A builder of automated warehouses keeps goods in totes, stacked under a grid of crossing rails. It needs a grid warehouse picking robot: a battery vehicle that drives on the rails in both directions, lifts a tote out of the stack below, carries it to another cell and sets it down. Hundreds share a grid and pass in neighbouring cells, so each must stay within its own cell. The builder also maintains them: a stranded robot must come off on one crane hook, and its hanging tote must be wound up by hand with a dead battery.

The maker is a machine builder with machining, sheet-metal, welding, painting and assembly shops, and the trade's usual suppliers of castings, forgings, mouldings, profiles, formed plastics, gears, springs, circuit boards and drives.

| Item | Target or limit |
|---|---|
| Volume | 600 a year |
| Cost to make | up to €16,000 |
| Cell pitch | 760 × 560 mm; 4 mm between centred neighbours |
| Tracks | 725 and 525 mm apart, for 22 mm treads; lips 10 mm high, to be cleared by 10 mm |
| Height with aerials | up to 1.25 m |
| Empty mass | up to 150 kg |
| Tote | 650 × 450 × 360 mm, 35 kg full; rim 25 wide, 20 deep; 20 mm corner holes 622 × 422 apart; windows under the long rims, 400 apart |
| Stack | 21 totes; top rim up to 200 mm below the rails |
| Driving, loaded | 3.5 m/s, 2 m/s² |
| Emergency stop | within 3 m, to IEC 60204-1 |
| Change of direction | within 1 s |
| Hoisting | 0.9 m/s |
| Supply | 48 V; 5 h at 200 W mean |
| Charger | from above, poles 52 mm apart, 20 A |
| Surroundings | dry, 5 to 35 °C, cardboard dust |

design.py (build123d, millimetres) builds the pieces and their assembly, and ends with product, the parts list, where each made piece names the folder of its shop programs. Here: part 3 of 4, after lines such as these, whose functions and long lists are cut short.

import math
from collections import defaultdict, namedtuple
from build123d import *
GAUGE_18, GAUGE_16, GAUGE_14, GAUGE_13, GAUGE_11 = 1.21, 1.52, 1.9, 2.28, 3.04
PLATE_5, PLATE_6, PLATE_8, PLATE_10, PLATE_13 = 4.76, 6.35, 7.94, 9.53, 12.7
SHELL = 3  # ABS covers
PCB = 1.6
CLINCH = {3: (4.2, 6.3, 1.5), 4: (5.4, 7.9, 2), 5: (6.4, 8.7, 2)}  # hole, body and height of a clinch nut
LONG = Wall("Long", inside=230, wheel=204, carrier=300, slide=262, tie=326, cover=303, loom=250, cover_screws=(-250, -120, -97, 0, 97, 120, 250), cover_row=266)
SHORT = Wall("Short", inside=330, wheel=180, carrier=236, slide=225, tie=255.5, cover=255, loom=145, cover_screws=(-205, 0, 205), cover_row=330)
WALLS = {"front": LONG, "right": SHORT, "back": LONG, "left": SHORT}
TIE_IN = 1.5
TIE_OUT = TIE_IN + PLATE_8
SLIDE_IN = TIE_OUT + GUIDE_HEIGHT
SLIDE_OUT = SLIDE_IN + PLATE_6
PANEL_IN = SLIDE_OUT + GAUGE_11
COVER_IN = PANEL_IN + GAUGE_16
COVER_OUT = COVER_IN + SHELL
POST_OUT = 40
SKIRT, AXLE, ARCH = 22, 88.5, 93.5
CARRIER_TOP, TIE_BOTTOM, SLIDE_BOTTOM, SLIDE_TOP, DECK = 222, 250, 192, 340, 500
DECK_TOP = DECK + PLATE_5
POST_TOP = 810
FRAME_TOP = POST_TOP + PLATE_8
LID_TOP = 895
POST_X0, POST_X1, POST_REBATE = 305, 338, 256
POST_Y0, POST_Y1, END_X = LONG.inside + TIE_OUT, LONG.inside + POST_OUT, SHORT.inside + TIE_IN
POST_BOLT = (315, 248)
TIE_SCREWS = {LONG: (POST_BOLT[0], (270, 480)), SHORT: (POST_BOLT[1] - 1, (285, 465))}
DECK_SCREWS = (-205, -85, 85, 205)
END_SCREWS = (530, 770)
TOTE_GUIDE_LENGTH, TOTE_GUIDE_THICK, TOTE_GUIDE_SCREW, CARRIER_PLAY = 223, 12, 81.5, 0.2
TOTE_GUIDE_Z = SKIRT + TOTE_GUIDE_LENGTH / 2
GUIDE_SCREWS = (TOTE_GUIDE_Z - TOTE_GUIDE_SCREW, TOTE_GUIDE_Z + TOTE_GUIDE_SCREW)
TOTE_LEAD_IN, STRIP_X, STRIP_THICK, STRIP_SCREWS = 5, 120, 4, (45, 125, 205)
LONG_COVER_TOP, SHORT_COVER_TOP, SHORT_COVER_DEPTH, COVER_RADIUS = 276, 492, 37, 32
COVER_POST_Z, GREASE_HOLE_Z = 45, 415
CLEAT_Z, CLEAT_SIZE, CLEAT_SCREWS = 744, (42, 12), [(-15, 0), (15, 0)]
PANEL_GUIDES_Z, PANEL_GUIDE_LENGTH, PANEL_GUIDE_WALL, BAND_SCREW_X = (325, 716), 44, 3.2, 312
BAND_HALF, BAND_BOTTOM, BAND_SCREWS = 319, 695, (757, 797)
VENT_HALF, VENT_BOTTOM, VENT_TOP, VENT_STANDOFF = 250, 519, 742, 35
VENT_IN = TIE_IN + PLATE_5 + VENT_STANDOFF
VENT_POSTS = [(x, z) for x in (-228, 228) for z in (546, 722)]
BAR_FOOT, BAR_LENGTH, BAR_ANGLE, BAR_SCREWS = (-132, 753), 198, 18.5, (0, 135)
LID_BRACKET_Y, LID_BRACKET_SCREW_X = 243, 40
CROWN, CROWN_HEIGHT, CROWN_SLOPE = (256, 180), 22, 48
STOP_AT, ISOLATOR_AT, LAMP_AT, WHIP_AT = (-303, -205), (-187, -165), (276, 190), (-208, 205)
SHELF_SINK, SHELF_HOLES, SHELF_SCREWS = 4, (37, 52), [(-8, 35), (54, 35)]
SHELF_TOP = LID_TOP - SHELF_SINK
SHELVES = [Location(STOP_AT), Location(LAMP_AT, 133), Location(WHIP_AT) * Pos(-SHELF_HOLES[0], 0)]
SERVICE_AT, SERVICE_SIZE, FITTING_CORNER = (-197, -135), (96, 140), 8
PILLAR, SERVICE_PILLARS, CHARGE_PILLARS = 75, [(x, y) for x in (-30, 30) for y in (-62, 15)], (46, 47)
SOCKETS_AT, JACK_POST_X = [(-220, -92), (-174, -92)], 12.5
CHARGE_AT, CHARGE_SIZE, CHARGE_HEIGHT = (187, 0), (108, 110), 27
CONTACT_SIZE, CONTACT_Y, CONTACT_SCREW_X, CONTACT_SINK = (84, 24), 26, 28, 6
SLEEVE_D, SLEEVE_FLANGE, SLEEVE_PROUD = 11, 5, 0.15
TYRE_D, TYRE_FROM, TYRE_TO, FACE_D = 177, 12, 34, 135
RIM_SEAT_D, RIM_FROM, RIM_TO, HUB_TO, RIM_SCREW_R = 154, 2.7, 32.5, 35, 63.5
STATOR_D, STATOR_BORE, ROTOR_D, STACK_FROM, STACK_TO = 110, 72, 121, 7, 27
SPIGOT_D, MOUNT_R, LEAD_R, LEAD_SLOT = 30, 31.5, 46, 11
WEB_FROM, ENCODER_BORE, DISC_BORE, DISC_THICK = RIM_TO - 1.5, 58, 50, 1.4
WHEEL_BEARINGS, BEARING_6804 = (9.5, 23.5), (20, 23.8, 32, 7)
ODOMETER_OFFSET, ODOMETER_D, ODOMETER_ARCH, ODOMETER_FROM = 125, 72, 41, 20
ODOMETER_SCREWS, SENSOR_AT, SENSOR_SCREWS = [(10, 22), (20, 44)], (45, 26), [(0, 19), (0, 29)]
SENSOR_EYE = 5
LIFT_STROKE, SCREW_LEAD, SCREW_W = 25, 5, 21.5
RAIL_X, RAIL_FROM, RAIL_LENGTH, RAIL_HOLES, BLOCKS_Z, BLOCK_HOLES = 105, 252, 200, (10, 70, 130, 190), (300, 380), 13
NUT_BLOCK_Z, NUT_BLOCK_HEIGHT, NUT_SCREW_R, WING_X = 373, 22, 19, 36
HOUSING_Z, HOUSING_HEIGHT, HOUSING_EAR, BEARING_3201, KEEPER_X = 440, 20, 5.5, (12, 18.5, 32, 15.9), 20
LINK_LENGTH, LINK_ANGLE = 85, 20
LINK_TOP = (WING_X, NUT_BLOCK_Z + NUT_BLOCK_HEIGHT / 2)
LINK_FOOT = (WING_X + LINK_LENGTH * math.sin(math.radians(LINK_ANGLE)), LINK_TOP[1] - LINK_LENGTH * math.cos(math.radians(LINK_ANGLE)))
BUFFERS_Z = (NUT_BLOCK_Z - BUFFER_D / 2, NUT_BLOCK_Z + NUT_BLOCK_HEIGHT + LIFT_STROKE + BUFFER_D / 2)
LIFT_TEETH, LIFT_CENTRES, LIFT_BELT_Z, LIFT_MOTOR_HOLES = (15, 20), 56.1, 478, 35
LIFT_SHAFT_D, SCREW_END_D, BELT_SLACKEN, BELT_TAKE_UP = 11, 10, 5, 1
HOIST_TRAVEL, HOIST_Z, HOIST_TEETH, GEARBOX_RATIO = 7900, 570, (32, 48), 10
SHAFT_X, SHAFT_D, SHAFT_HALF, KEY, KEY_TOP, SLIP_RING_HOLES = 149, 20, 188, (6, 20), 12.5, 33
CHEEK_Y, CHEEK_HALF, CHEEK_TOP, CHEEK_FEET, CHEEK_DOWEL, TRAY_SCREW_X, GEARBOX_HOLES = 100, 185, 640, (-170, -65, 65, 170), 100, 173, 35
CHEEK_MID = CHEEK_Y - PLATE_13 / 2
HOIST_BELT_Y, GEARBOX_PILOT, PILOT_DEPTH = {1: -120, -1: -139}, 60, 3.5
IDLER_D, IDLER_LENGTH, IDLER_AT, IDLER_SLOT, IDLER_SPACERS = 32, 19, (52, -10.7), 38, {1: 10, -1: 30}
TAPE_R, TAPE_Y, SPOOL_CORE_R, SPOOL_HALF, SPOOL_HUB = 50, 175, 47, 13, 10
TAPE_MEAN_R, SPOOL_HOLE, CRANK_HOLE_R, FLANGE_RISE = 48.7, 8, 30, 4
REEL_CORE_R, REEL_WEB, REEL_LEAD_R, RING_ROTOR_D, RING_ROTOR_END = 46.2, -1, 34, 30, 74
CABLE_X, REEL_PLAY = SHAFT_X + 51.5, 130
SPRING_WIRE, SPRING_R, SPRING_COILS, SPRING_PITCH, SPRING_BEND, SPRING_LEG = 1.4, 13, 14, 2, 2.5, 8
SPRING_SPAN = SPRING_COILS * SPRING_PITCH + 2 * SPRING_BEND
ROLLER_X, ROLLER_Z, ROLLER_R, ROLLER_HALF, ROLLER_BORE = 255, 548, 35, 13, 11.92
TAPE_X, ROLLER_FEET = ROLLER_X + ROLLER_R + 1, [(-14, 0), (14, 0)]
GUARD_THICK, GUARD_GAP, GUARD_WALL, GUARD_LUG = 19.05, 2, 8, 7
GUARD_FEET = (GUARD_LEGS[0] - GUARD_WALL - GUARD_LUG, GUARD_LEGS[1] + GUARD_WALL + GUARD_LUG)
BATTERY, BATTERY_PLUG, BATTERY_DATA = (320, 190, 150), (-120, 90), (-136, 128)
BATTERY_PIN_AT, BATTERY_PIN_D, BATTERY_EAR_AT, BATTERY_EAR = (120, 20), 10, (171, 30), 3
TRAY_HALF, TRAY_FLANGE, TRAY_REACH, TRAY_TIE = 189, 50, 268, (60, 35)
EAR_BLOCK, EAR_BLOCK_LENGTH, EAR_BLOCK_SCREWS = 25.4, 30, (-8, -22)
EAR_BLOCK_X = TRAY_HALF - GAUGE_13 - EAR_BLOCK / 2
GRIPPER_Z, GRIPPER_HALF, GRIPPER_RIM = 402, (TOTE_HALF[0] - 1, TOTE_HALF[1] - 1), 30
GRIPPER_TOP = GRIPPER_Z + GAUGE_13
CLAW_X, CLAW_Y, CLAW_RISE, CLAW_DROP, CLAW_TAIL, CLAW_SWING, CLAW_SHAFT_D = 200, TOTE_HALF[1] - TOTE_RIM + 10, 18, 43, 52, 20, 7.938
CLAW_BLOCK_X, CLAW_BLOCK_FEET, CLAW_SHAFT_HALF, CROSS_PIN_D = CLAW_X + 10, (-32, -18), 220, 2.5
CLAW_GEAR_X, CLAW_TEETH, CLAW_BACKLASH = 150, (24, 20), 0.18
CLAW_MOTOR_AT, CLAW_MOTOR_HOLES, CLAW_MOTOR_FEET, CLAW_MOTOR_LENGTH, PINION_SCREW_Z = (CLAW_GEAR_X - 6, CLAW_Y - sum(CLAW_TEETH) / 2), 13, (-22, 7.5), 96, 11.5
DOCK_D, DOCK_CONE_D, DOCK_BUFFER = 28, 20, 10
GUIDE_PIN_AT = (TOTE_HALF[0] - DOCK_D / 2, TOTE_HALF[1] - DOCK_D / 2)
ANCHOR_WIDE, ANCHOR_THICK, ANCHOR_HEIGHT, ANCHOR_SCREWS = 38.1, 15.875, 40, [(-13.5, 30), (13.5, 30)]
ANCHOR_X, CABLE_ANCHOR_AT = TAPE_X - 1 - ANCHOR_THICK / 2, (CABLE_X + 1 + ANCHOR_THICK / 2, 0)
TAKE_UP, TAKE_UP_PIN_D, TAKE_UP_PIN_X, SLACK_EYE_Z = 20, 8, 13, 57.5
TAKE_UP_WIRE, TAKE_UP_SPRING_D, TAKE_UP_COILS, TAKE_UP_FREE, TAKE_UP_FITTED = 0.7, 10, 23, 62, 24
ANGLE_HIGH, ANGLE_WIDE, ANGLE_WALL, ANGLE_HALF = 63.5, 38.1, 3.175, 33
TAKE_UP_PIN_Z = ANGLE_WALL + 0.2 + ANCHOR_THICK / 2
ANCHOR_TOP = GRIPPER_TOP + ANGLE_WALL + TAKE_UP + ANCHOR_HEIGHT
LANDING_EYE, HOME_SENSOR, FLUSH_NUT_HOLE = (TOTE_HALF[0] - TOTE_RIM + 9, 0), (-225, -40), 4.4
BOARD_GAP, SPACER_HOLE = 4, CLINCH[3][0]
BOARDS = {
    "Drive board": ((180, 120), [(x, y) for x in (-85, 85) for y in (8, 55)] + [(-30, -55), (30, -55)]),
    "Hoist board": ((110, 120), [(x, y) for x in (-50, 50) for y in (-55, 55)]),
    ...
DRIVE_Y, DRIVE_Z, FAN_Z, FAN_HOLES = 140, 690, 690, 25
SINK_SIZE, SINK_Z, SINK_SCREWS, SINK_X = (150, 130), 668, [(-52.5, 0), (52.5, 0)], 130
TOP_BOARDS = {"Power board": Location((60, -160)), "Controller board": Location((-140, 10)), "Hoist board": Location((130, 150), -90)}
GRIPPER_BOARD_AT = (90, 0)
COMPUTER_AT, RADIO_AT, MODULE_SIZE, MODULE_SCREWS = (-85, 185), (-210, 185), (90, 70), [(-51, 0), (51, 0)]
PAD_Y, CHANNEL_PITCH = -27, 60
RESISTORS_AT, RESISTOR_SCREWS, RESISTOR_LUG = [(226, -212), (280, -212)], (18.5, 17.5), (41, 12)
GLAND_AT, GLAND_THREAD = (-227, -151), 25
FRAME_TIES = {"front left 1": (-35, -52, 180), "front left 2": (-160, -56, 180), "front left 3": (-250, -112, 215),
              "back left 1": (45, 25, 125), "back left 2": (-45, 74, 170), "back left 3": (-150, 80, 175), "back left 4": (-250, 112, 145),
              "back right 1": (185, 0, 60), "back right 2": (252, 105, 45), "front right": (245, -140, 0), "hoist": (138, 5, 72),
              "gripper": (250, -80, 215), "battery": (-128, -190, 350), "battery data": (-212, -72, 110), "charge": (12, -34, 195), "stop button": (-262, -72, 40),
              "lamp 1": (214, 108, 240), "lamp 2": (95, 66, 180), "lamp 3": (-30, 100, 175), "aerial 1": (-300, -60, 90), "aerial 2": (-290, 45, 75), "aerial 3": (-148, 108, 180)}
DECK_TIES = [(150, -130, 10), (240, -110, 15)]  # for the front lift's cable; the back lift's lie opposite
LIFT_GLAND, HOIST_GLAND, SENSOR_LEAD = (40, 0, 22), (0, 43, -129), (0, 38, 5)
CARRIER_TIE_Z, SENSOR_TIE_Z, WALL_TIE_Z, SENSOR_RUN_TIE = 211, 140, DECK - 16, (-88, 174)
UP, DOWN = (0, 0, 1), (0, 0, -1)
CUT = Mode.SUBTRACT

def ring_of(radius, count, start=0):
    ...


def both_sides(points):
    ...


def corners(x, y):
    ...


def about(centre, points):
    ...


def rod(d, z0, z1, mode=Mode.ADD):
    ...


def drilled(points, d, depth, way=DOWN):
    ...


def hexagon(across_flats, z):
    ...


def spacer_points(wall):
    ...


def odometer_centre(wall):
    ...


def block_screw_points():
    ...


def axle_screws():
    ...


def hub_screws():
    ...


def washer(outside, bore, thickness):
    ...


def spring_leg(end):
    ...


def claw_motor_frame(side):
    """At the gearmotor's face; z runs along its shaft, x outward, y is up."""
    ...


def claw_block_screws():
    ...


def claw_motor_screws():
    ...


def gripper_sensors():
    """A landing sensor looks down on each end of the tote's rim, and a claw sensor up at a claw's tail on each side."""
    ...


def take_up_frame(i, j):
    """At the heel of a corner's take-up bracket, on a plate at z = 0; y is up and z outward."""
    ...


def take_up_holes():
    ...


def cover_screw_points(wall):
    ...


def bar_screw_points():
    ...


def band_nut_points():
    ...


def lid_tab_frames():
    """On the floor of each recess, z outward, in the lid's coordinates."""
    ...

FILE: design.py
def hex_standoff(size, across_flats, length, stud):
    with BuildPart() as standoff:
        extrude(hexagon(across_flats, 0), amount=length)
        rod(size, -stud, 0)
        drilled([(0, 0, length)], size, 15)
    return standoff.part


def make_cover_standoff():
    return hex_standoff(3, 5.5, COVER_IN - TIE_OUT, 6)


def make_vent_standoff():
    return hex_standoff(4, 8, VENT_STANDOFF, 6)


def make_fitting_standoff():
    return hex_standoff(4, 8, PILLAR, 8)


def clinch_nut(size):
    shank, body, height = CLINCH[size]
    with BuildPart() as nut:
        rod(body, 0, height)
        rod(shank, -0.9, 0)
        rod(size, -0.9, height, CUT)
    return nut.part


def pin(d, length):
    with BuildPart() as dowel:
        rod(d, 0, length)
        chamfer(dowel.edges().filter_by(GeomType.CIRCLE), d / 10)
    return dowel.part


def inner_ring(bearing):
    return washer(bearing[1], bearing[0], bearing[3])


def outer_ring(bearing):
    return washer(bearing[2], bearing[1] + 0.1, bearing[3])


# Places, joins, joints and the order of assembly

places, bodies = defaultdict(list), defaultdict(list, frame=[])
joins, joints, couples, drives, stops, springs, tethers = [], [], [], [], [], [], []
marked = {}  # copies that looms, rolls and tools refer to
OVER = Rot(X=180)


def put(piece, at, body="frame"):
    places[piece].append(at)
    copy = f"{piece}-{len(places[piece])}"
    bodies[body].append(copy)
    return copy


def place_of(copy):
    piece, _, number = copy.rpartition("-")
    return places[piece][int(number) - 1]


def point(frame, x=0, y=0, z=0):
    return [round(v, 3) for v in (frame * Pos(x, y, z)).position]


def heading(frame, x=0, y=0, z=1):
    return [round(v, 6) for v in (frame * Pos(x, y, z)).position - frame.position]


def facing(origin, z_dir, x_dir):
    return Plane(origin=origin, x_dir=x_dir, z_dir=z_dir).location


def wall_frame(side):
    return Rot(Z=90 * list(WALLS).index(side)) * Pos(0, -WALLS[side].inside, 0) * Rot(X=90)


def hinge(name, on, frame, **more):
    joints.append({"name": name, "type": "hinge", "on": on, "moves": name, "at": point(frame), "axis": heading(frame), **more})


class Bench:
    """The steps that build one sub-assembly."""

    def __init__(self, name="", body="frame"):
        self.name, self.body, self.steps = name, body, []

    def step(self, copies, way=UP, travel=60, **more):
        moves = {"from": list(way), "travel": travel} if any("put" in s for s in self.steps) and not more else more
        self.steps.append({"put": list(copies), **moves})

    def fit(self, piece, at, way=None, travel=60, body=None):
        """One copy; it comes from its own +z unless a way is given."""
        copy = put(piece, at, body or self.body)
        self.step([copy], way or heading(at), travel)
        return copy

    def fit_all(self, piece, frame, points, way=None, travel=45, body=None):
        copies = [put(piece, frame * Pos(*p), body or self.body) for p in points]
        self.step(copies, way or heading(frame), travel)
        return copies

    def from_behind(self, piece, frame, points, body=None):
        """Screws or nuts that come from the frame's -z."""
        return self.fit_all(piece, frame * OVER, [(x, -y) for x, y in points], body=body)

    def set_screw(self, length, frame, radius, z, body):
        return self.fit(f"Set screw M4x{length}", frame * Pos(radius + length, 0, z) * Rot(Y=90), travel=30, body=body)

    def unit(self, fixed, moving, at, body, way=None, travel=60):
        pair = [put(fixed, at, self.body), put(moving, at, body)]
        self.step(pair, way or heading(at), travel)
        return pair

    def take(self, other, way=UP, travel=60, **more):
        self.steps.append({"group": other.name, "steps": other.steps})
        self.step(["@" + other.name], way, travel, **more)


def build_wheel(name, carrier, at, turn):
    inward, spun = heading(at, z=-1), at * Rot(Z=turn)
    web = Bench(name + " hub", name)
    hub = web.fit("Wheel hub", spun)
    disc = web.fit("Wheel encoder disc", spun * Pos(Z=WEB_FROM - DISC_THICK), inward)
    bearings = [web.unit("Bearing 6804 outer ring", "Bearing 6804 inner ring", at * Pos(Z=z), carrier, way) for z, way in zip(WHEEL_BEARINGS, (inward, None))]

    rotor = Bench(name + " rotor", name)
    rim, tyre, magnets = (rotor.fit(piece, spun) for piece in ("Wheel rim", "Tyre", "Wheel rotor"))
    rotor.take(web, heading(at))
    rotor.fit_all("Countersunk screw M3x8", spun * Pos(Z=HUB_TO), hub_screws())

    wheel = Bench(name, carrier)
    stator_hub = wheel.fit("Stator hub", at)
    axle = wheel.fit("Wheel axle", at)
    wheel.from_behind("Countersunk screw M4x8", at, axle_screws())  # the carrier plate then covers their heads
    stator = wheel.fit("Wheel stator", at)
    encoder = wheel.fit("Wheel encoder", at * Pos(Z=STACK_TO))  # soldered to four pins of the stator, which aren't drawn
    wheel.take(rotor, heading(at))  # both bearings ride on a mandrel in the axle before the magnets reach the stator, so the air gap is kept all the way
    clip = wheel.fit("Circlip", at * Pos(Z=WHEEL_BEARINGS[1] + BEARING_6804[3] + 0.1))
    wheel.fit("Hub face", spun * Pos(Z=HUB_TO), body=name)
    wheel.fit_all("Button screw M3x10", spun * Pos(Z=HUB_TO + GAUGE_18), ring_of(RIM_SCREW_R, 6), body=name)

    joins.extend([[tyre, rim, "overmould"], [magnets, rim, "glue"], [disc, hub, "glue"], [stator, stator_hub, "glue"], [encoder, stator_hub, "glue"], [clip, axle, "snap"]])
    joins.extend([outer, hub, "press"] for outer, _ in bearings)
    hinge(name, carrier, at * Pos(Z=(TYRE_FROM + TYRE_TO) / 2))
    drives.append({"joint": name, "by": [stator, magnets], "rated": 8, "peak": 15, "speed": 2700})
    marked[name, "stator"], marked[name, "tyre"] = stator, tyre
    return wheel


def build_carrier(side):
    wall, frame, body = WALLS[side], wall_frame(side), f"{side} carrier"
    face, carrier = frame * Pos(Z=TIE_OUT), Bench(body, body)
    marked[side, "plate"] = carrier.fit(f"{wall.name} carrier plate", frame * Pos(Z=TIE_IN))
    if wall is SHORT:
        inside = frame * Pos(Z=TIE_IN) * Rot(Y=180)
        carrier.fit_all("Tote strip", inside, both_sides([(STRIP_X, 0)]))
        carrier.fit_all("Countersunk screw M3x10", inside * Pos(Z=STRIP_THICK), both_sides((STRIP_X, z) for z in STRIP_SCREWS))
    for hand, x, turn in (("left", -wall.wheel, 65), ("right", wall.wheel, 185)):
        carrier.take(build_wheel(f"{side} wall {hand} wheel", body, face * Pos(x, AXLE), turn), heading(frame))
        carrier.from_behind("Countersunk screw M5x16", frame * Pos(x, AXLE, TIE_IN), ring_of(MOUNT_R, 6))

    at, small = face * Pos(*odometer_centre(wall)), f"{side} measuring wheel"
    marked[side, "odometer"], _ = carrier.unit("Odometer", "Odometer shaft", at, small)
    carrier.fit_all("Cap screw M3x16", at * Pos(Z=10), ODOMETER_SCREWS)
    wheel = carrier.fit("Measuring wheel", at * Pos(Z=ODOMETER_FROM), body=small)
    carrier.set_screw(8, at, 2.5, ODOMETER_FROM + 6.5, small)
    marked[small, "tyre"] = carrier.fit("Measuring tyre", at * Pos(Z=ODOMETER_FROM + 6.5), body=small)
    joins.append([marked[small, "tyre"], wheel, "snap"])  # the O-ring is stretched into its groove
    hinge(small, body, at * Pos(Z=ODOMETER_FROM))

    marked[side, "sensor"] = carrier.fit("Rail sensor", face * Pos(*SENSOR_AT))
    carrier.fit_all("Cap screw M3x16", face * Pos(*SENSOR_AT, 10), SENSOR_SCREWS)
    carrier.fit("Cover standoff", face * Pos(0, COVER_POST_Z))
    carrier.fit_all("Carrier spacer", face, spacer_points(wall))
    carrier.fit(f"{wall.name} slide plate", frame * Pos(Z=SLIDE_IN))
    carrier.fit_all("Button screw M6x40", frame * Pos(Z=SLIDE_OUT), spacer_points(wall))
    return carrier


def lift_axis(side, w, z):
    """Upright in the middle of a wall; -y is outward."""
    return wall_frame(side) * Pos(0, z, w) * Rot(X=-90)


def build_tie(side):
    wall, frame = WALLS[side], wall_frame(side)
    carrier, spindle, lift = f"{side} carrier", f"{side} lift screw", f"{side} lift"
    face, seat, nut_seat = frame * Pos(Z=TIE_OUT), lift_axis(side, SCREW_W, HOUSING_Z), lift_axis(side, SCREW_W, NUT_BLOCK_Z + NUT_BLOCK_HEIGHT)

    screw_set = Bench(f"{side} ball screw", carrier)
    screw, nut = put("Ball screw", seat * Rot(Z=-90), spindle), put("Ball nut", nut_seat, carrier)
    screw_set.step([screw, nut])
    nut_block = screw_set.fit("Nut block", nut_seat * Pos(Z=-NUT_BLOCK_HEIGHT), DOWN)
    screw_set.fit_all("Cap screw M5x20", nut_seat * Pos(Z=10), ring_of(NUT_SCREW_R, 4, 45))

    actuator = Bench(f"{side} actuator")
    housing = actuator.fit("Bearing housing", seat)
    outer, _ = actuator.unit("Thrust bearing outer ring", "Thrust bearing inner ring", seat, spindle, DOWN)
    actuator.from_behind("Keeper screw", seat, both_sides([(KEEPER_X, 0)]))
    actuator.take(screw_set, DOWN)
    actuator.fit("Bearing nut", seat * Pos(Z=BEARING_3201[3]), body=spindle)
    actuator.fit("Lift screw key", seat * Rot(Z=-90), heading(seat, 0, 1, 0), 20, spindle)
    pulley_at = lift_axis(side, SCREW_W, LIFT_BELT_Z) * Rot(Z=-90) * OVER
    marked[side, "pulley"] = actuator.fit("Lift screw pulley", pulley_at, UP, body=spindle)
    actuator.set_screw(6, pulley_at, 4.5, 11, spindle)

    tie = Bench(f"{side} tie")
    marked[side, "tie"] = tie.fit(f"{wall.name} tie plate", frame * Pos(Z=TIE_IN))
    for x in (-RAIL_X, RAIL_X):
        tie.fit("Guide rail", face * Pos(x, RAIL_FROM))
        tie.fit_all("Cap screw M4x12", face * Pos(x, RAIL_FROM, 5.5), [(0, y) for y in RAIL_HOLES])
        tie.fit_all("Guide block", face, [(x, z) for z in BLOCKS_Z], DOWN, 170, carrier)
    tie.take(actuator, heading(frame))
    tie.fit_all("Cap screw M6x25", frame * Pos(Z=SCREW_W + HOUSING_EAR), both_sides([(WING_X, HOUSING_Z + HOUSING_HEIGHT / 2)]))
    for z, end in zip(BUFFERS_Z, (0, LIFT_STROKE)):
        buffers = [tie.unit("Buffer pin", "Buffer", face * Pos(*at), tie.body)[1] for at in both_sides([(WING_X, z)])]
        stops.append({"joint": lift, "at": end, "between": [nut_block, buffers[0]]})
    for hand in (-1, 1):
        tie.fit("Lift link", frame * Pos(hand * LINK_TOP[0], LINK_TOP[1], SLIDE_IN - PLATE_6) * Rot(Z=hand * LINK_ANGLE), body=carrier)
    tie.fit_all("Button screw M6x20", frame * Pos(Z=SLIDE_IN), both_sides([LINK_TOP]), body=carrier)

    joins.append([outer, housing, "press"])
    joints.append({"name": lift, "type": "slide", "on": "frame", "moves": carrier, "at": point(face, RAIL_X, BLOCKS_Z[0], 8), "axis": list(UP), "range": [0, LIFT_STROKE]})
    hinge(spindle, "frame", seat)
    couples.append({"follows": spindle, "drive": lift, "ratio": -360 / SCREW_LEAD, "between": [screw, nut], "unit": True})
    return tie


def fit_lift_motor(robot, side):
    at, shaft = lift_axis(side, SCREW_W - LIFT_CENTRES, DECK_TOP), f"{side} lift motor"
    pulley_at, servo = at * Pos(Z=LIFT_BELT_Z - DECK_TOP), Bench(f"{side} servo")
    motor = servo.unit("Lift motor", "Lift motor shaft", at, shaft)
    pulley = servo.fit("Lift motor pulley", pulley_at, DOWN, body=shaft)
    servo.set_screw(5, pulley_at, LIFT_SHAFT_D / 2 - 0.5, 11, shaft)
    robot.take(servo, UP, 350)
    robot.fit("Motor nut plate", at * Pos(Z=-2 * PLATE_5), DOWN, 40)
    robot.fit_all("Cap screw M4x16", at * Pos(Z=7), ring_of(LIFT_MOTOR_HOLES, 4, 45))
    loop = put("Lift belt", pulley_at * Rot(Z=-90))
    robot.step([loop], in_place="wound")  # endless: laid over the pulleys with the servo slid in, which is then drawn back and clamped
    hinge(shaft, "frame", at)
    couples.append({"follows": shaft, "drive": f"{side} lift screw", "between": [pulley, marked[side, "pulley"]], "belt": loop})
    drives.append({"joint": f"{side} lift", "by": motor, "rated": 950, "peak": 2400, "speed": 185, "brake": True})
    marked[side, "motor"] = motor[0]

def build_hoist():
    hoist = Bench("hoist")
    marked["deck"] = hoist.fit("Deck", Pos(Z=DECK))
    front, rear = (Rot(Z=turn) * Pos(0, -CHEEK_Y, HOIST_Z) * Rot(X=90) for turn in (0, 180))
    forward, backward = heading(front), heading(rear)
    shafts = {1: "hoist", -1: "left spools"}

    gear_at, geared = front * Pos(Z=-PLATE_13), Bench("hoist gearmotor")
    motor_at = gear_at * Pos(Z=-85)
    _, output = geared.unit("Hoist gearbox", "Gearbox output", gear_at, "gearbox output")
    motor = geared.unit("Hoist motor", "Hoist motor shaft", motor_at, "hoist motor", backward)
    geared.from_behind("Cap screw M5x20", motor_at * Pos(Z=-8), ring_of(45, 4, 45))

    winch = Bench("winch")
    cheeks = [winch.fit("Front cheek", front)]
    winch.take(geared, backward, 90)
    winch.fit_all("Countersunk screw M6x25", front, ring_of(GEARBOX_HOLES, 4, 45))
    cheeks.append(winch.fit("Rear cheek", rear))
    dowels = hoist.fit_all("Dowel", Pos(Z=DECK), corners(CHEEK_DOWEL, CHEEK_MID)[2:])
    hoist.take(winch)
    hoist.from_behind("Button screw M6x16", Pos(Z=DECK), [(x, y) for x in CHEEK_FEET for y in (-CHEEK_MID, CHEEK_MID)])
    joins.extend([dowel, marked["deck"], "press"] for dowel in dowels)

    for hand, body in shafts.items():
        axis = facing((hand * SHAFT_X, 0, HOIST_Z), forward, UP)
        for cheek, end in zip(cheeks, (axis, axis * OVER)):
            outer, _ = hoist.unit("Bearing 6804 outer ring", "Bearing 6804 inner ring", end * Pos(Z=CHEEK_Y - BEARING_6804[3]), body, travel=20)
            joins.append([outer, cheek, "press"])
        if hand > 0:
            collar_at = fit_cable_reel(hoist, axis)
        hoist.fit("Hoist shaft", axis, travel=2 * SHAFT_HALF, body=body)
        if hand > 0:
            hoist.set_screw(8, collar_at * Rot(Z=180), SHAFT_D / 2, 6, body)
        for end in (axis, axis * OVER):
            hoist.fit("Shaft collar", end * Pos(Z=CHEEK_Y), travel=100, body=body)
            hoist.set_screw(6, end, SHAFT_D / 2, CHEEK_Y + 5.5, body)

        driver_at, pulley_at = facing((0, HOIST_BELT_Y[hand], HOIST_Z), forward, UP), axis * Pos(Z=-HOIST_BELT_Y[hand])
        driver = hoist.fit("Gearbox pulley", driver_at, body="gearbox output")
        hoist.set_screw(8, driver_at, KEY_TOP, 0, "gearbox output")
        hoist.fit("Key", pulley_at, UP, body=body)
        pulley = hoist.fit("Shaft pulley", pulley_at, travel=90, body=body)
        hoist.set_screw(8, pulley_at, KEY_TOP, 0, body)
        loop = put("Hoist belt", driver_at * Rot(Z=-90 * hand))
        hoist.step([loop], in_place="wound")  # endless: with the idler back it has 21 to spare, and goes over the pulleys' flanges
        fit_idler(hoist, hand, front * Rot(Z=90 - 90 * hand) * Pos(*IDLER_AT))
        couples.append({"follows": "gearbox output", "drive": body, "between": [driver, pulley], "belt": loop} if hand > 0 else
                       {"follows": body, "drive": "gearbox output", "between": [pulley, driver], "belt": loop})
        hinge(body, "frame", axis * OVER, **({"range": [0, math.degrees(HOIST_TRAVEL / TAPE_MEAN_R)]} if hand > 0 else {}))

        for end, y in ((axis, -TAPE_Y), (axis * OVER, TAPE_Y)):
            hoist.fit("Key", end * Pos(Z=TAPE_Y - SPOOL_HALF - 1), UP, body=body)
            spool = hoist.fit("Spool", end * Pos(Z=TAPE_Y), body=body)
            hoist.set_screw(6, end, KEY_TOP, TAPE_Y + 5 - SPOOL_HALF - SPOOL_HUB, body)
            tape = put("Tether tape", end * Pos(Z=TAPE_Y - 10), body)
            hoist.step([tape], in_place="wound")
            joins.append([tape, spool, "linked"])
            fit_tether(hoist, hand, y)

    marked["home sensor"] = hoist.fit("Proximity sensor", Pos(*HOME_SENSOR, DECK_TOP))
    hoist.fit_all("Cap screw M3x16", Pos(*HOME_SENSOR, DECK_TOP + 10), SENSOR_SCREWS)

    tethers.append({"d": 1, "finish": "#c9852c plastic", "through": [
        ["frame", [CABLE_X, 0, HOIST_Z], list(DOWN)], ["gripper", [CABLE_X, 0, GRIPPER_TOP + ANCHOR_HEIGHT], list(DOWN)]]})

    hinge("gearbox output", "frame", gear_at)
    hinge("hoist motor", "frame", motor_at)
    joints.append({"name": "gripper drop", "type": "cord", "on": "frame", "moves": "gripper", "at": [0, 0, ROLLER_Z], "axis": list(DOWN), "range": [0, HOIST_TRAVEL]})  # midway between the four tapes
    couples.append({"follows": "gripper drop", "drive": "hoist", "ratio": math.radians(TAPE_MEAN_R), "drum": "Tether tape-1"})  # the coil's radius falls from 50 to 47.4
    couples.append({"follows": "hoist motor", "drive": "gearbox output", "ratio": GEARBOX_RATIO, "between": [motor[1], output], "unit": True})
    drives.append({"joint": "hoist", "by": motor, "rated": 32, "peak": 60, "speed": 1200, "brake": True})
    marked["hoist motor"] = motor[0]
    return hoist


def fit_cable_reel(hoist, axis):
    """The flat cable hangs straight from its reel and touches nothing; only the spring ties the reel to the shaft, so the cable carries no load."""
    name, ring_at, spring_at = "cable reel", axis * Pos(Z=PLATE_13 - CHEEK_Y), axis * Pos(Z=REEL_WEB)
    way_in = [heading(axis, z=24), [0, 0, 130]]
    marked["slip ring"], marked["slip ring rotor"] = put("Slip ring", ring_at * Rot(Z=90)), put("Slip ring rotor", ring_at, name)
    hoist.step([marked["slip ring"], marked["slip ring rotor"]], UP, 120)
    hoist.fit_all("Cap screw M4x12", ring_at * Pos(Z=3), both_sides([(SLIP_RING_HOLES, 0)]))
    reel, marked["flat cable"] = put("Cable reel", axis, name), put("Gripper flat cable", axis * Pos(Z=-10), name)
    hoist.step([reel], path=way_in)
    hoist.set_screw(8, axis, RING_ROTOR_D / 2, 5 - SPOOL_HALF - SPOOL_HUB, name)
    hoist.step([marked["flat cable"]], in_place="wound")
    spring, collar_at = put("Reel spring", spring_at, "hoist"), spring_at * Pos(Z=SPRING_SPAN)
    hoist.step([spring], path=way_in)
    hoist.step([put("Spring collar", collar_at, "hoist")], path=way_in)
    joins.append([marked["flat cable"], reel, "linked"])
    hinge(name, "hoist", axis * Pos(Z=-7), range=[-REEL_PLAY, REEL_PLAY], holds_by="load")
    springs.append({"copy": spring, "from": [name, point(spring_at, *spring_leg(-1), -SPRING_LEG)], "to": ["hoist", point(collar_at, *spring_leg(1), SPRING_LEG)]})
    return collar_at


def fit_idler(hoist, hand, at):
    """It presses on the back of the belt's slack span, and is set in a slot of the front cheek."""
    name, stand = f"{'right' if hand > 0 else 'left'} belt idler", IDLER_SPACERS[hand]
    hoist.fit(f"{'Short' if hand > 0 else 'Long'} idler spacer", at)
    hoist.unit("Belt idler sleeve", "Belt idler", at * Pos(Z=stand), name)
    hoist.fit(f"Cap screw M6x{stand + 40}", at * Pos(Z=stand + IDLER_LENGTH), travel=90)
    hoist.from_behind("Lock nut M6", at * Pos(Z=-PLATE_13), [(0, 0)])
    hinge(name, "frame", at * Pos(Z=stand + IDLER_LENGTH / 2))


def take_up_name(x, y):
    return f"{'back' if y > 0 else 'front'} {'right' if x > 0 else 'left'} take-up"


def fit_tether(hoist, hand, y):
    """A tape from its spool over a roller to the gripper; both shafts turn the same way, so the left tapes leave from below."""
    foot, name = Pos(hand * ROLLER_X, y, DECK_TOP) * Rot(Z=90 - 90 * hand), f"tether roller {len(tethers) + 1}"
    axis = facing((hand * ROLLER_X, y, ROLLER_Z), (0, y, 0), DOWN)
    outside = ROLLER_HALF + 0.5 + GAUGE_13
    hoist.fit("Roller bracket", foot)
    hoist.fit_all("Button screw M4x8", foot * Pos(Z=GAUGE_13), ROLLER_FEET)
    roller = Bench(name, name)
    sheave = roller.fit("Tether roller", axis)
    joins.append([roller.fit("Roller bush", axis), sheave, "press"])
    hoist.take(roller)
    axle = hoist.fit("Roller pin", axis * Pos(Z=outside))
    clip = hoist.fit("Roller clip", axis * Pos(Z=-outside - 1.12), UP)
    joins.append([clip, axle, "snap"])
    hoist.fit("Tape guard", facing((0, y, DECK_TOP), (0, -hand, 0), (hand, 0, 0)) * Pos(Z=-GUARD_THICK / 2), UP, 130)
    hoist.fit_all("Button screw M4x12", Pos(0, y, DECK_TOP + GUARD_LUG), [(hand * x, 0) for x in GUARD_FEET])
    hinge(name, "frame", axis)
    reach, fall = ROLLER_X - SHAFT_X, HOIST_Z - ROLLER_Z
    climb = math.asin((ROLLER_R + 1 - hand * (TAPE_R + 1)) / math.hypot(reach, fall)) - math.atan2(fall, reach)

    def on_wheel(x, z, radius, slope):
        return ["frame", [hand * (x - radius * math.sin(slope)), y, z + radius * math.cos(slope)], [hand * math.cos(slope), 0, math.sin(slope)]]

    wrap = [on_wheel(ROLLER_X, ROLLER_Z, ROLLER_R + 1, climb - k * (climb + math.pi / 2) / 3) for k in range(4)]
    tethers.append({"d": 1.6, "finish": "stainless steel", "through": [
        on_wheel(SHAFT_X, HOIST_Z, hand * (TAPE_R + 1), climb), *wrap, [take_up_name(hand, y), [hand * TAPE_X, y, ANCHOR_TOP], list(DOWN)]]})


def fit_claws(gripper, hand, name):
    motor_at, under, pinion_body = claw_motor_frame(hand), Rot(Z=90 - 90 * hand) * Pos(Z=GRIPPER_Z), f"{name} motor"
    along, back = heading(motor_at), heading(motor_at, z=-1)
    at = motor_at * Pos(CLAW_Y - CLAW_MOTOR_AT[1], 0, -CLAW_MOTOR_AT[0])
    claws = Bench(name, name)

    def cross_pin(frame, hub):
        joins.append([claws.fit("Cross pin", frame * Pos(X=-8) * Rot(Y=90), travel=20), hub, "press"])

    claws.fit("Claw shaft", at * Rot(Z=90))
    gear = claws.fit("Claw gear", at * Pos(Z=CLAW_GEAR_X) * Rot(Z=90), travel=80)
    cross_pin(at * Pos(Z=CLAW_GEAR_X + 12) * Rot(Z=90), gear)
    for side, way in ((1, along), (-1, back)):
        claw = claws.fit("Claw", at * Pos(Z=side * CLAW_X), way)
        cross_pin(at * Pos(Z=side * CLAW_X) * Rot(Z=90), claw)
        claws.fit("Claw block", at * Pos(Z=side * CLAW_BLOCK_X), way, body="gripper")
    gripper.take(claws)
    gripper.from_behind("Button screw M4x12", under, claw_block_screws())

    drive = Bench(f"{name} drive", "gripper")
    motor = drive.unit("Claw motor", "Claw motor shaft", motor_at, pinion_body)
    drive.fit("Claw motor plate", motor_at)
    drive.fit_all("Countersunk screw M3x10", motor_at * Pos(Z=PLATE_5), ring_of(CLAW_MOTOR_HOLES, 4))
    pinion = drive.fit("Claw pinion", motor_at * Pos(Z=6), body=pinion_body)
    drive.set_screw(6, motor_at * Rot(Z=180), 2.5, 6 + PINION_SCREW_Z, pinion_body)
    gripper.take(drive, heading(at, -1, 0, 0), 20)
    gripper.from_behind("Button screw M3x8", under, claw_motor_screws())

    hinge(name, "gripper", at * Pos(Z=CLAW_BLOCK_X) * OVER, range=[0, CLAW_SWING])
    hinge(pinion_body, "gripper", motor_at * OVER)
    stops.append({"joint": name, "at": 0, "between": [claw, marked["gripper"]]})
    couples.append({"follows": pinion_body, "drive": name, "ratio": -CLAW_TEETH[1] / CLAW_TEETH[0], "between": [pinion, gear]})
    drives.append({"joint": name, "by": motor, "rated": 1, "peak": 2, "speed": 160})
    marked[name] = motor[0]


def fit_board(bench, board, at, plate, pads=()):
    """A board on spacers over a plate; at lies on the plate."""
    holes = BOARDS[board][1]
    joins.extend([spacer, plate, "press"] for spacer in bench.fit_all("Board spacer", at, holes))
    if pads:
        joins.extend([pad, plate, "glue"] for pad in bench.fit_all("Thermal pad", at, pads))  # they cling by their own tack, and the board squeezes them from 5 to 4
    copy = bench.fit(board, at * Pos(Z=BOARD_GAP))
    bench.fit_all("Button screw M3x6", at * Pos(Z=BOARD_GAP + PCB), holes)
    return copy


def fit_take_up(gripper, i, j):
    name, heel, outward = take_up_name(i, j), Pos(Z=GRIPPER_TOP) * take_up_frame(i, j), i * j
    foot, beside = (heel * Pos(side * TAKE_UP_PIN_X, ANGLE_WALL, TAKE_UP_PIN_Z) * Rot(X=-90) for side in (outward, -outward))
    face = heel * Pos(outward * TAKE_UP_PIN_X, ANGLE_WALL + TAKE_UP, TAKE_UP_PIN_Z + ANCHOR_THICK / 2)
    sensor_at = heel * facing((0, SLACK_EYE_Z, 0), DOWN, (0, -outward, 0)) * Pos(0, -SENSOR_EYE)
    seat = foot * Pos(Z=TAKE_UP + ANCHOR_HEIGHT - TAKE_UP_FITTED)

    stand = Bench(f"{name} bracket", "gripper")
    bracket = stand.fit("Takeup bracket", heel)
    marked["slack", i, j] = stand.fit("Proximity sensor", sensor_at)
    stand.fit_all("Cap screw M3x16", sensor_at * Pos(Z=10), SENSOR_SCREWS)
    gripper.take(stand)
    gripper.fit("Button screw M6x12", beside)

    slider = Bench(name, name)
    anchor = slider.fit("Tape anchor", face)
    slider.fit("Tape clamp", face)
    slider.fit_all("Cap screw M4x12", face * Pos(Z=GAUGE_11), ANCHOR_SCREWS)
    spring = slider.fit("Takeup spring", seat, body="gripper")
    guide = slider.fit("Takeup pin", foot, travel=80, body="gripper")
    gripper.take(slider)

    joints.append({"name": name, "type": "slide", "on": "gripper", "moves": name, "at": point(seat, z=-8), "axis": list(DOWN), "range": [0, TAKE_UP], "holds_by": "load"})
    stops.extend([{"joint": name, "at": 0, "between": [anchor, guide]}, {"joint": name, "at": TAKE_UP, "between": [anchor, bracket]}])
    springs.append({"copy": spring, "from": [name, point(seat)], "to": ["gripper", point(seat, z=TAKE_UP_FITTED)]})


def build_gripper():
    gripper, top, under = Bench("gripper", "gripper"), Pos(Z=GRIPPER_TOP), Pos(Z=GRIPPER_Z)
    marked["gripper"] = gripper.fit("Gripper plate", under)
    for at in gripper_sensors().values():
        joins.extend([nut, marked["gripper"], "press"] for nut in gripper.fit_all("Flush nut", under * at, SENSOR_SCREWS, DOWN))
    for name, at in gripper_sensors().items():
        marked[name] = gripper.fit("Proximity sensor" if "landing" in name else "Claw sensor", top * at)
        gripper.fit_all("Cap screw M3x12", top * at * Pos(Z=10), SENSOR_SCREWS)
    fit_claws(gripper, -1, "front claws")
    fit_claws(gripper, 1, "back claws")
    for k, corner in enumerate(corners(*GUIDE_PIN_AT), 1):
        dock = Bench(f"docking post {k}", "gripper")
        post = dock.fit("Docking post", top * Pos(*corner))
        buffer = dock.fit("Docking buffer", Pos(*corner, DECK - DOCK_BUFFER))
        dock.fit("Set screw M6x30", top * Pos(*corner, -15) * OVER)
        gripper.take(dock)
        joins.append([buffer, post, "press"])
    stops.append({"joint": "gripper drop", "at": 0, "between": [buffer, marked["deck"]]})
    gripper.fit_all("Guide pin", under, corners(*GUIDE_PIN_AT), DOWN)
    for i, j in corners(1, 1):
        fit_take_up(gripper, i, j)
    gripper.from_behind("Nut M6", under, take_up_holes())
    at, anchor = top * facing((*CABLE_ANCHOR_AT, 0), (-1, 0, 0), (0, -1, 0)) * Pos(Z=ANCHOR_THICK / 2), Bench("cable anchor", "gripper")
    anchor.fit("Cable anchor", at)
    marked["cable end"] = anchor.fit("Flat cable end", at)
    anchor.fit_all("Cap screw M4x12", at * Pos(Z=GAUGE_11), ANCHOR_SCREWS)
    gripper.take(anchor)
    gripper.from_behind("Button screw M6x16", under, [CABLE_ANCHOR_AT])
    marked["Gripper board"] = fit_board(gripper, "Gripper board", top * Pos(*GRIPPER_BOARD_AT), marked["gripper"])
    return gripper


def build_end_wall(side):
    at, end = wall_frame(side) * Pos(Z=TIE_IN), Bench(f"{side} end")
    inside, outside = at * Rot(Y=180), at * Pos(Z=PLATE_5)
    marked[side, "end"] = end.fit("End plate", at)
    end.fit_all("Heat sink", outside, both_sides([(SINK_X, SINK_Z)]))
    end.fit_all("Countersunk screw M3x10", inside, both_sides(about((SINK_X, SINK_Z), SINK_SCREWS)))
    end.fit_all("Vent standoff", outside, VENT_POSTS)
    for hand in (-1, 1):
        marked[side, "drive", hand] = fit_board(end, "Drive board", inside * Pos(-hand * DRIVE_Y, DRIVE_Z), marked[side, "end"], [(k * CHANNEL_PITCH, PAD_Y) for k in (-1, 0, 1)])
    marked[side, "fan"] = end.fit("Fan", inside * Pos(0, FAN_Z))
    end.fit_all("Cap screw M4x20", inside * Pos(0, FAN_Z, 15), corners(FAN_HOLES, FAN_HOLES))
    return end


def build_top_frame():
    top, face = Bench("electronics"), Pos(Z=FRAME_TOP)
    marked["top frame"] = top.fit("Top frame", Pos(Z=POST_TOP))
    top.fit("Eye column", face)
    top.from_behind("Cap screw M12x25", Pos(Z=POST_TOP), [(0, 0)])
    for turn, tabs in ((0, lid_tab_frames()[:2]), (180, lid_tab_frames()[2:])):
        at, bracket = Rot(Z=turn) * face * Pos(0, -LID_BRACKET_Y), Bench(f"{'back' if turn else 'front'} lid bracket")
        angle = bracket.fit("Lid bracket", at)
        joins.extend([bracket.fit("Clinch nut M5", Pos(Z=POST_TOP) * tab * Pos(Z=-SHELL - GAUGE_11) * OVER), angle, "press"] for tab in tabs)
        top.take(bracket)
        top.fit_all("Button screw M4x8", at * Pos(Z=GAUGE_11), both_sides([(LID_BRACKET_SCREW_X, 0)]))
    for board, at in TOP_BOARDS.items():
        marked[board] = fit_board(top, board, face * at, marked["top frame"], [(0, PAD_Y)] if board == "Hoist board" else [])
    for piece, at in (("Computer", COMPUTER_AT), ("Radio", RADIO_AT)):
        marked[piece] = top.fit(piece, face * Pos(*at))
        top.fit_all("Button screw M4x8", face * Pos(*at, 2), MODULE_SCREWS)
    marked["resistors"] = top.fit_all("Brake resistor", face, RESISTORS_AT)
    top.fit_all("Button screw M4x12", face * Pos(Z=3.5), [p for at in RESISTORS_AT for p in about(at, corners(*RESISTOR_SCREWS))])
    marked["gland"] = top.fit("Cable gland", Pos(*GLAND_AT, POST_TOP) * OVER)
    top.fit("Gland nut", face * Pos(*GLAND_AT))
    fit_shelves(top)
    top.take(build_charge_block(), travel=90)
    top.from_behind("Cap screw M4x16", Pos(*CHARGE_AT, POST_TOP), corners(*CHARGE_PILLARS))
    top.fit_all("Fitting standoff", face * Pos(*SERVICE_AT), SERVICE_PILLARS)
    top.take(build_service_plate())
    marked["fittings"] = top.fit_all("Button screw M4x12", face * Pos(*SERVICE_AT, PILLAR + GAUGE_11), SERVICE_PILLARS)[-1]
    return top


def fit_shelves(top):
    near, far = SHELF_HOLES
    for k, (place, fittings) in enumerate(zip(SHELVES, ({"Stop button": 0, "Aerial": near}, {"Lamp": 0, "Aerial": far}, {"Whip aerial": near})), 1):
        shelf, foot, head = Bench(f"shelf {k}"), Pos(Z=FRAME_TOP) * place, Pos(Z=SHELF_TOP) * place
        shelf.fit("Fitting shelf", foot)
        for piece, x in fittings.items():
            marked[piece, k] = shelf.fit(piece, head * Pos(X=x))
            shelf.fit("Aerial nut" if x else "Panel nut", head * Pos(x, 0, -GAUGE_11) * OVER, travel=35)
        top.take(shelf, travel=90)
        top.fit_all("Button screw M4x12", foot * Pos(Z=GAUGE_11), SHELF_SCREWS)


def build_charge_block():
    charge, at, sleeves = Bench("charge block"), Pos(*CHARGE_AT, FRAME_TOP + PILLAR), corners(CONTACT_SCREW_X, CONTACT_Y)
    charge.fit("Charge block", at)
    charge.fit_all("Charge contact", at * Pos(Z=CHARGE_HEIGHT - CONTACT_SINK), [(0, -CONTACT_Y), (0, CONTACT_Y)])
    charge.from_behind("Contact sleeve", at * Pos(Z=-SLEEVE_PROUD), sleeves)
    marked["charge screws"] = charge.from_behind("Button screw M6x35", at * Pos(Z=-SLEEVE_PROUD - SLEEVE_FLANGE), sleeves)
    charge.from_behind("Fitting standoff", at, corners(*CHARGE_PILLARS))
    return charge


def build_service_plate():
    service, under = Bench("service plate"), Pos(Z=FRAME_TOP + PILLAR)
    face = under * Pos(Z=GAUGE_11)
    service.fit("Service plate", under * Pos(*SERVICE_AT))
    marked["Isolator"] = service.fit("Isolator", face * Pos(*ISOLATOR_AT))
    service.from_behind("Panel nut", under, [ISOLATOR_AT])
    marked["sockets"] = service.fit_all("Service socket", face, SOCKETS_AT)
    service.fit_all("Jack post", face * Pos(Z=1), [p for at in SOCKETS_AT for p in about(at, both_sides([(JACK_POST_X, 0)]))])
    return service


def build_lid():
    lid = Bench("lid")
    shell = lid.fit("Lid", Pos(Z=POST_TOP))
    joins.append([lid.fit("Crown", Pos(Z=LID_TOP)), shell, "glue"])
    return lid


def fit_covers(robot, side):
    wall, frame, body = WALLS[side], wall_frame(side), f"{side} carrier"
    robot.fit(f"{wall.name} packing strip", frame * Pos(0, wall.cover_row, SLIDE_OUT), body=body)
    if wall is LONG:
        outside, on_posts, band = COVER_OUT, frame * Pos(Z=POST_OUT), Bench(f"{side} band")
        sheet = band.fit("Front band" if side == "front" else "Rear band", on_posts)
        joins.append([band.fit("Slide tape", on_posts * Pos(Z=GAUGE_16)), sheet, "glue"])
        if side == "front":
            joins.extend([nut, sheet, "press"] for nut in band.from_behind("Clinch nut M4", on_posts, band_nut_points()))
            band.fit("Slanted bar", on_posts * Pos(*BAR_FOOT, GAUGE_16) * Rot(Z=BAR_ANGLE))
            band.fit_all("Countersunk screw M4x10", on_posts * Pos(Z=GAUGE_16 + PLATE_5), bar_screw_points())
            band.fit("Band cleat", on_posts * Pos(0, CLEAT_Z, GAUGE_16))
            band.fit_all("Button screw M4x8", on_posts * Pos(0, CLEAT_Z, 2 * GAUGE_16), CLEAT_SCREWS)
        robot.take(band, heading(frame))
        robot.fit_all("Button screw M4x8", on_posts * Pos(Z=GAUGE_16), both_sides((BAND_SCREW_X, z) for z in BAND_SCREWS))
        panel = Bench(f"{side} panel")
        panel.fit("Main panel", frame * Pos(Z=PANEL_IN), body=body)
        for hand, z in both_sides((1, z) for z in PANEL_GUIDES_Z):
            piece = "Blue panel guide" if (side, hand, z) == ("front", 1, PANEL_GUIDES_Z[1]) else "Panel guide"
            panel.fit(piece, on_posts * Pos(hand * BAND_SCREW_X, z) * Rot(Z=90 - 90 * hand), heading(frame, hand, 0, 0))
        robot.take(panel, heading(frame))
        robot.fit_all("Countersunk screw M4x10", on_posts * Pos(Z=PANEL_GUIDE_WALL), both_sides((BAND_SCREW_X, z) for z in PANEL_GUIDES_Z))
        robot.fit("Long wheel cover", frame * Pos(Z=COVER_IN), body=body)
    else:
        outside = SLIDE_OUT + PLATE_5 + SHELL
        robot.fit("Short wheel cover", frame * Pos(Z=outside - SHORT_COVER_DEPTH), body=body)
        robot.fit("Vent panel", frame * Pos(Z=VENT_IN))
        robot.fit_all("Button screw M4x8", frame * Pos(Z=VENT_IN + GAUGE_14), VENT_POSTS)
    robot.fit_all("Countersunk screw M3x16", frame * Pos(Z=outside), cover_screw_points(wall), body=body)


def build_robot():
    robot = Bench()
    posts = [put(piece, Rot(Z=turn) * Pos(hand * POST_X0, POST_Y0)) for piece, hand in (("Right post", 1), ("Left post", -1)) for turn in (0, 180)]
    robot.step(posts)  # they stand in a jig until the ties are on
    for side in ("front", "back", "right", "left"):
        wall, frame = WALLS[side], wall_frame(side)
        x, heights = TIE_SCREWS[wall]
        if wall is LONG:
            robot.take(build_tie(side), heading(frame, z=-1))
            robot.from_behind("Countersunk screw M6x16", frame * Pos(Z=TIE_IN), both_sides((x, z) for z in heights))
            inside = frame * Pos(Z=TIE_OUT) * Rot(Y=180)
            for hand in (-1, 1):
                robot.fit("Tote guide", inside * Pos(hand * x, TOTE_GUIDE_Z) * Rot(Z=90 - 90 * hand))
            robot.fit_all("Countersunk screw M5x20", inside * Pos(Z=TOTE_GUIDE_THICK), both_sides((x, z) for z in GUIDE_SCREWS))
        else:
            robot.take(build_tie(side), heading(frame))
            robot.fit_all("Countersunk screw M6x16", frame * Pos(Z=TIE_OUT), both_sides((x, z) for z in heights))
    robot.take(build_hoist(), UP, 330)
    for side in WALLS:
        robot.fit_all("Cap screw M4x12", lift_axis(side, TIE_IN + PLATE_8 / 2, DECK_TOP), [(x, 0) for x in DECK_SCREWS])
        fit_lift_motor(robot, side)
    for side in WALLS:
        outside = wall_frame(side) * Pos(Z=SLIDE_OUT)
        robot.take(build_carrier(side), heading(outside))
        robot.fit_all("Button screw M4x12", outside, block_screw_points(), body=f"{side} carrier")
        robot.fit_all("Countersunk screw M6x12", outside, both_sides([LINK_FOOT]), body=f"{side} carrier")
    robot.take(build_gripper(), DOWN, 470)  # on a trolley; only then are the tapes put under their clamps
    marked["tray"] = robot.fit("Battery tray", Pos(Z=CHEEK_TOP), travel=200)
    floor = Pos(Z=CHEEK_TOP + GAUGE_13)
    robot.fit_all("Button screw M6x12", floor, corners(TRAY_SCREW_X, CHEEK_MID))
    ears = floor * Pos(0, -BATTERY[1] / 2, BATTERY_EAR_AT[1]) * Rot(X=90)
    for at in (ears * Rot(Z=turn) * Pos(X=EAR_BLOCK_X) for turn in (0, 180)):
        robot.fit("Ear block", at, UP)
        robot.fit_all("Button screw M4x8", at * Pos(X=EAR_BLOCK / 2 + GAUGE_13) * Rot(Y=90), [(-z, 0) for z in EAR_BLOCK_SCREWS])
    for side in ("right", "left"):
        outside = wall_frame(side) * Pos(Z=TIE_IN + PLATE_5)
        robot.take(build_end_wall(side), heading(outside))
        robot.fit_all("Button screw M5x12", outside, both_sides((TIE_SCREWS[SHORT][0], z) for z in END_SCREWS))
    robot.take(build_top_frame())
    marked["frame bolts"] = robot.fit_all("Cap screw M8x20", Pos(Z=FRAME_TOP), corners(*POST_BOLT))
    marked["battery"] = robot.fit("Battery", floor, heading(ears), 400)  # through the front wall of the finished frame, as in service
    marked["battery screws"] = robot.fit_all("Button screw M6x16", ears * Pos(Z=BATTERY_EAR), both_sides([(BATTERY_EAR_AT[0], 0)]))[-1]
    for side in WALLS:
        fit_covers(robot, side)
    robot.take(build_lid(), UP, 300)
    for frame in lid_tab_frames():
        at = Pos(Z=POST_TOP) * frame
        robot.fit("Lid tab", at * Rot(Z=-90))
        robot.fit("Button screw M5x10", at * Pos(Z=GAUGE_16))
    robot.fit("Recovery eye", Pos(Z=LID_TOP + CROWN_HEIGHT))
    return robot.steps


# Wiring

harnesses = []
CAN_PAIR = [("CANH", "yellow"), ("CANL", "green")]
GRIPPER_BUS = [("+12V", 1, "red", 1.5), ("GND", 2, "black", 1.5), ("GRIP_A", 3, "yellow", 0.05), ("GRIP_B", 4, "green", 0.05)]
CONTROLLER_LINK = [("+12V", 1, "red", 0.3), ("GND", 2, "black", 1.1), ("CANH", 3, "yellow", 0.05), ("CANL", 4, "green", 0.05), ("STOP1", 5, "brown", 0.01), ("STOP2", 6, "violet", 0.01),
                   ("MAIN", 7, "orange", 0.01), ("BUS_SENSE", 8, "white", 0.01), ("ARM", 9, "grey", 0.01), ("OVERRIDE", 10, "pink", 0.7), ("GRIP_A", 11, "blue", 0.05),
                   ("GRIP_B", 12, "white", 0.05), ("RUN", 13, "orange", 0.01), ("LOOP", 14, "brown", 0.02), ("+12V_PC", 15, "red", 1.8), ("GND", 16, "black", 1.1)]


def end_on(copy, by, at, out, **more):
    """At and out are in the piece's own coordinates."""
    return {"on": copy, "by": by, "at": point(place_of(copy), *at), "out": heading(place_of(copy), *out), **more}


def socket(board, ref, **more):
    return {"board": marked[board], "ref": ref, "keyed": "by label and by the length of its tail", **more}


def tie(copy, frame, x, y, z, angle):
    return {"tie": copy, "at": point(frame, x, y, z), "along": heading(frame, *ring_of(1, 1, angle)[0], 0)}


def frame_tie(name, d, aside=0):
    x, y, angle = FRAME_TIES[name]
    return tie(marked["top frame"], Location((x, y, FRAME_TOP), angle), 0, aside, d / 2 + 0.2, 0)


def cable(kind, d, start, end, cores):
    """Cores are net, pin at the far end, colour and amps, in the order of the near end's pins."""
    return {"kind": kind, "d": d, "from": start, "to": end, "cores": [[net, str(k), str(pin), colour, amps] for k, (net, pin, colour, amps) in enumerate(cores, 1)]}


def wires(start, end, size, cores):
    return [[net, f"{start}.{k}", f"{end}.{pin}", f"{size} {colour}", amps] for k, (net, pin, colour, amps) in enumerate(cores, 1)]


def can_cable(start, end, high, low, screen):
    """The same pins at both ends."""
    cores = [[net, str(pin), str(pin), colour, 0.05] for (net, colour), pin in zip([*CAN_PAIR, ("GND", "grey")], (high, low, screen))]
    return {"kind": "3x0.14 screened twisted cable", "d": 3.2, "from": start, "to": end, "cores": cores}  # a 120 ohm pair and its screen's drain wire


def sensor_cable(signal, pins=(1, 2, 3), supply="+12V"):
    return cable("3x0.14 robot cable", 3.5, "sensor", "board", zip((supply, "GND", signal), pins, ("brown", "blue", "black"), (0.04, 0.04, 0.01)))


def servo_cores(n, size, amps, brake_plus=None, phase_pins=((19,), (15,), (11,))):
    """A hybrid cable's kind counts all its cores but names only the thin ones' size; the phases have their own size, and the encoder pair its screen"""
    phases = [(f"{phase}{n}", pin, f"{colour} {size} mm2", amps) for phase, pins, colour in zip("UVW", phase_pins, ("brown", "black", "grey")) for pin in pins]
    feedback = [("+12V", 1, "red", 0.1), ("GND", 2, "blue", 0.1), (f"ENC_A{n}", 3, "green", 0.02), (f"ENC_B{n}", 4, "yellow", 0.02), (f"NTC{n}", 5, "white", 0.01)]
    return phases + feedback + ([(*brake_plus, "pink", 0.7), (f"BRAKE{n}", 17, "violet", 0.7)] if brake_plus else [])


def through(holds, lengths):
    """The free lengths before, between and after the holds."""
    return [lengths[0], *[step for pair in zip(holds, lengths[1:]) for step in pair]]


def loom(name, after, ends, holds, runs, **conductors):
    harnesses.append({"name": name.capitalize(), "after": after, "ends": ends, "holds": holds, "runs": runs, **conductors})


def corner_drive(side, hand):
    """The drive board at one end of a wall."""
    sides = list(WALLS)
    return (sides[(sides.index(side) + hand) % 4], "drive", -hand) if WALLS[side] is LONG else (side, "drive", hand)


def wire_wheel(side, hand):
    """Up the carrier, then sleeved: in a bow that takes the lift's stroke, and over the deck's edge. The left wheel's loom takes the carrier's sensors along."""
    wall, frame, board = WALLS[side], wall_frame(side), corner_drive(side, hand)
    name, w = f"{side} wall {'left' if hand < 0 else 'right'} wheel", TIE_OUT + (5.8 if hand < 0 else 3.9)
    n = 2 - board[2] if wall is LONG else 2

    def via(x, z, out=w):
        return point(frame, hand * x, z, out)

    ends = {"motor": end_on(marked[name, "stator"], "lead", (0, LEAD_R + 5, -3.8), (0, 1, 0)), "board": socket(board, f"J{n}", after=f"@{board[0]} end")}
    holds = {"carrier": tie(marked[side, "plate"], frame, hand * wall.wheel, CARRIER_TIE_Z, w, 90), "wall": tie(marked[side, "tie"], frame, hand * wall.loom, WALL_TIE_Z, w, 90)}
    over_deck = [170, via(285, 560, -2)] if wall is LONG else [144, via(143, 555, 3)]
    runs = [["motor", 73.5, "carrier"], {"via": ["carrier", 291, via(194, 345, 20), "wall", *over_deck, "board"], "cover": "sleeve"}]
    cables = [cable("8x0.14 hybrid robot cable", 6.5, "motor", "board", servo_cores(n, 1, 7))]
    if hand < 0:
        arm = Vector(ODOMETER_SCREWS[1]).normalized()
        ends["odometer"] = end_on(marked[side, "odometer"], "lead", Vector(*ODOMETER_SCREWS[1], 5) + arm * 10, arm)
        ends["sensor"] = end_on(marked[side, "sensor"], "lead", SENSOR_LEAD, (0, 1, 0))
        holds["middle"] = tie(marked[side, "plate"], frame, 0, SENSOR_TIE_Z, TIE_OUT + 3.4, 90)
        holds["run"] = tie(marked[side, "plate"], frame, *SENSOR_RUN_TIE, TIE_OUT + 3.8, 180)
        runs += [["odometer", 83 if wall is LONG else 64, "middle"], ["sensor", 95, "middle"],
                 ["middle", 112, via(32, 176), "run", wall.wheel - 62, via(wall.wheel - 35, 172, 13.5), "carrier"]]
        odometer = [("+12V", 6, "brown", 0.05), ("GND", 7, "blue", 0.05), (f"ODO_A{n}", 8, "black", 0.01), (f"ODO_B{n}", 9, "white", 0.01)]
        cables += [cable("4x0.14 robot cable", 3.8, "odometer", "board", odometer), sensor_cable(f"RAIL{n}", (14, 13, 10))]
    loom(name, f"@{side} carrier", ends, holds, runs, cables=cables)


def wire_lift(side):
    frame, board = wall_frame(side), corner_drive(side, 1)
    n, turned = 2 + board[2], Rot(Z=0 if side == "front" else 180) * Pos(Z=DECK_TOP)
    ends = {"motor": end_on(marked[side, "motor"], "lead", LIFT_GLAND, (1, 0, 0)), "board": socket(board, f"J{n}", after=f"@{board[0]} end")}
    if WALLS[side] is LONG:
        holds = {f"deck {k}": tie(marked["deck"], turned, x, y, 3.3, angle) for k, (x, y, angle) in enumerate(DECK_TIES, 1)}
        run = ["motor", 140, point(turned, 78, -156, 12), "deck 1", 93, "deck 2", 158, "board"]
    else:
        holds, run = {}, ["motor", 122, point(frame, 76, 555, -24), "board"]
    loom(f"{side} lift", f"@{side} servo", ends, holds, [run], cables=[cable("10x0.14 hybrid cable", 6.2, "motor", "board", servo_cores(n, 0.75, 5, ("+12V", 18)))])

def wire_hoist():
    def tray_tie(hand, d):
        return {"tie": marked["tray"], "at": [hand * (TRAY_HALF + d / 2 + 0.2), TRAY_TIE[0], CHEEK_TOP + TRAY_TIE[1]], "along": list(UP)}

    ends = {"motor": end_on(marked["hoist motor"], "lead", HOIST_GLAND, (0, 1, 0)), "board": socket("Hoist board", "J1")}
    cores = servo_cores(1, 1.3, 6.7, ("BRAKE_PLUS", 6), ((18, 19, 20), (14, 15, 16), (11, 12, 13)))  # 20 A a phase
    loom("hoist motor", "@electronics", ends, {}, [["motor", 260, [-2, 142, 780], "board"]], cables=[cable("16x0.14 hybrid cable", 10, "motor", "board", cores)])

    ends = {"sensor": end_on(marked["home sensor"], "lead", SENSOR_LEAD, (0, 1, 0)), "board": socket("Controller board", "J7")}
    run = ["sensor", 205, "tray", 235, [-234, 30, 820], [-216, 30, 852], "board"]
    loom("home sensor", "@electronics", ends, {"tray": tray_tie(-1, 3.5)}, [run], cables=[sensor_cable("HOME", supply="+12V_OUT")])

    ends = {"ring": end_on(marked["slip ring"], "lead", (-27, 0, 25), (-1, 0, 0)), "board": socket("Power board", "J9")}
    run = ["ring", 125, "tray", 280, [266, 0, 790], [272, -30, 835], "frame", 118, [205, -108, 850], [185, -110, 856], "board"]
    loom("slip ring", "@electronics", ends, {"tray": tray_tie(1, 4.6), "frame": frame_tie("gripper", 4.6)}, [run],
         cables=[cable("4x0.34 twisted cable", 4.6, "ring", "board", [("+12V_GRIP", 1, "red", 1.5), *GRIPPER_BUS[1:]])])

    ends = {"ring": end_on(marked["slip ring rotor"], "lead", (RING_ROTOR_D / 2, 0, 57), (1, 0, 0)), "coil": end_on(marked["flat cable"], "solder", (REEL_CORE_R, 0, 15), (-1, 0, 0), pitch=1.5)}
    run = ["ring", 55, point(place_of(marked["flat cable"]), REEL_LEAD_R, 0, 3), "coil"]
    loom("cable reel", marked["flat cable"], ends, {}, [{"via": run, "cover": "twisted"}], wires=wires("ring", "coil", "AWG26", GRIPPER_BUS))
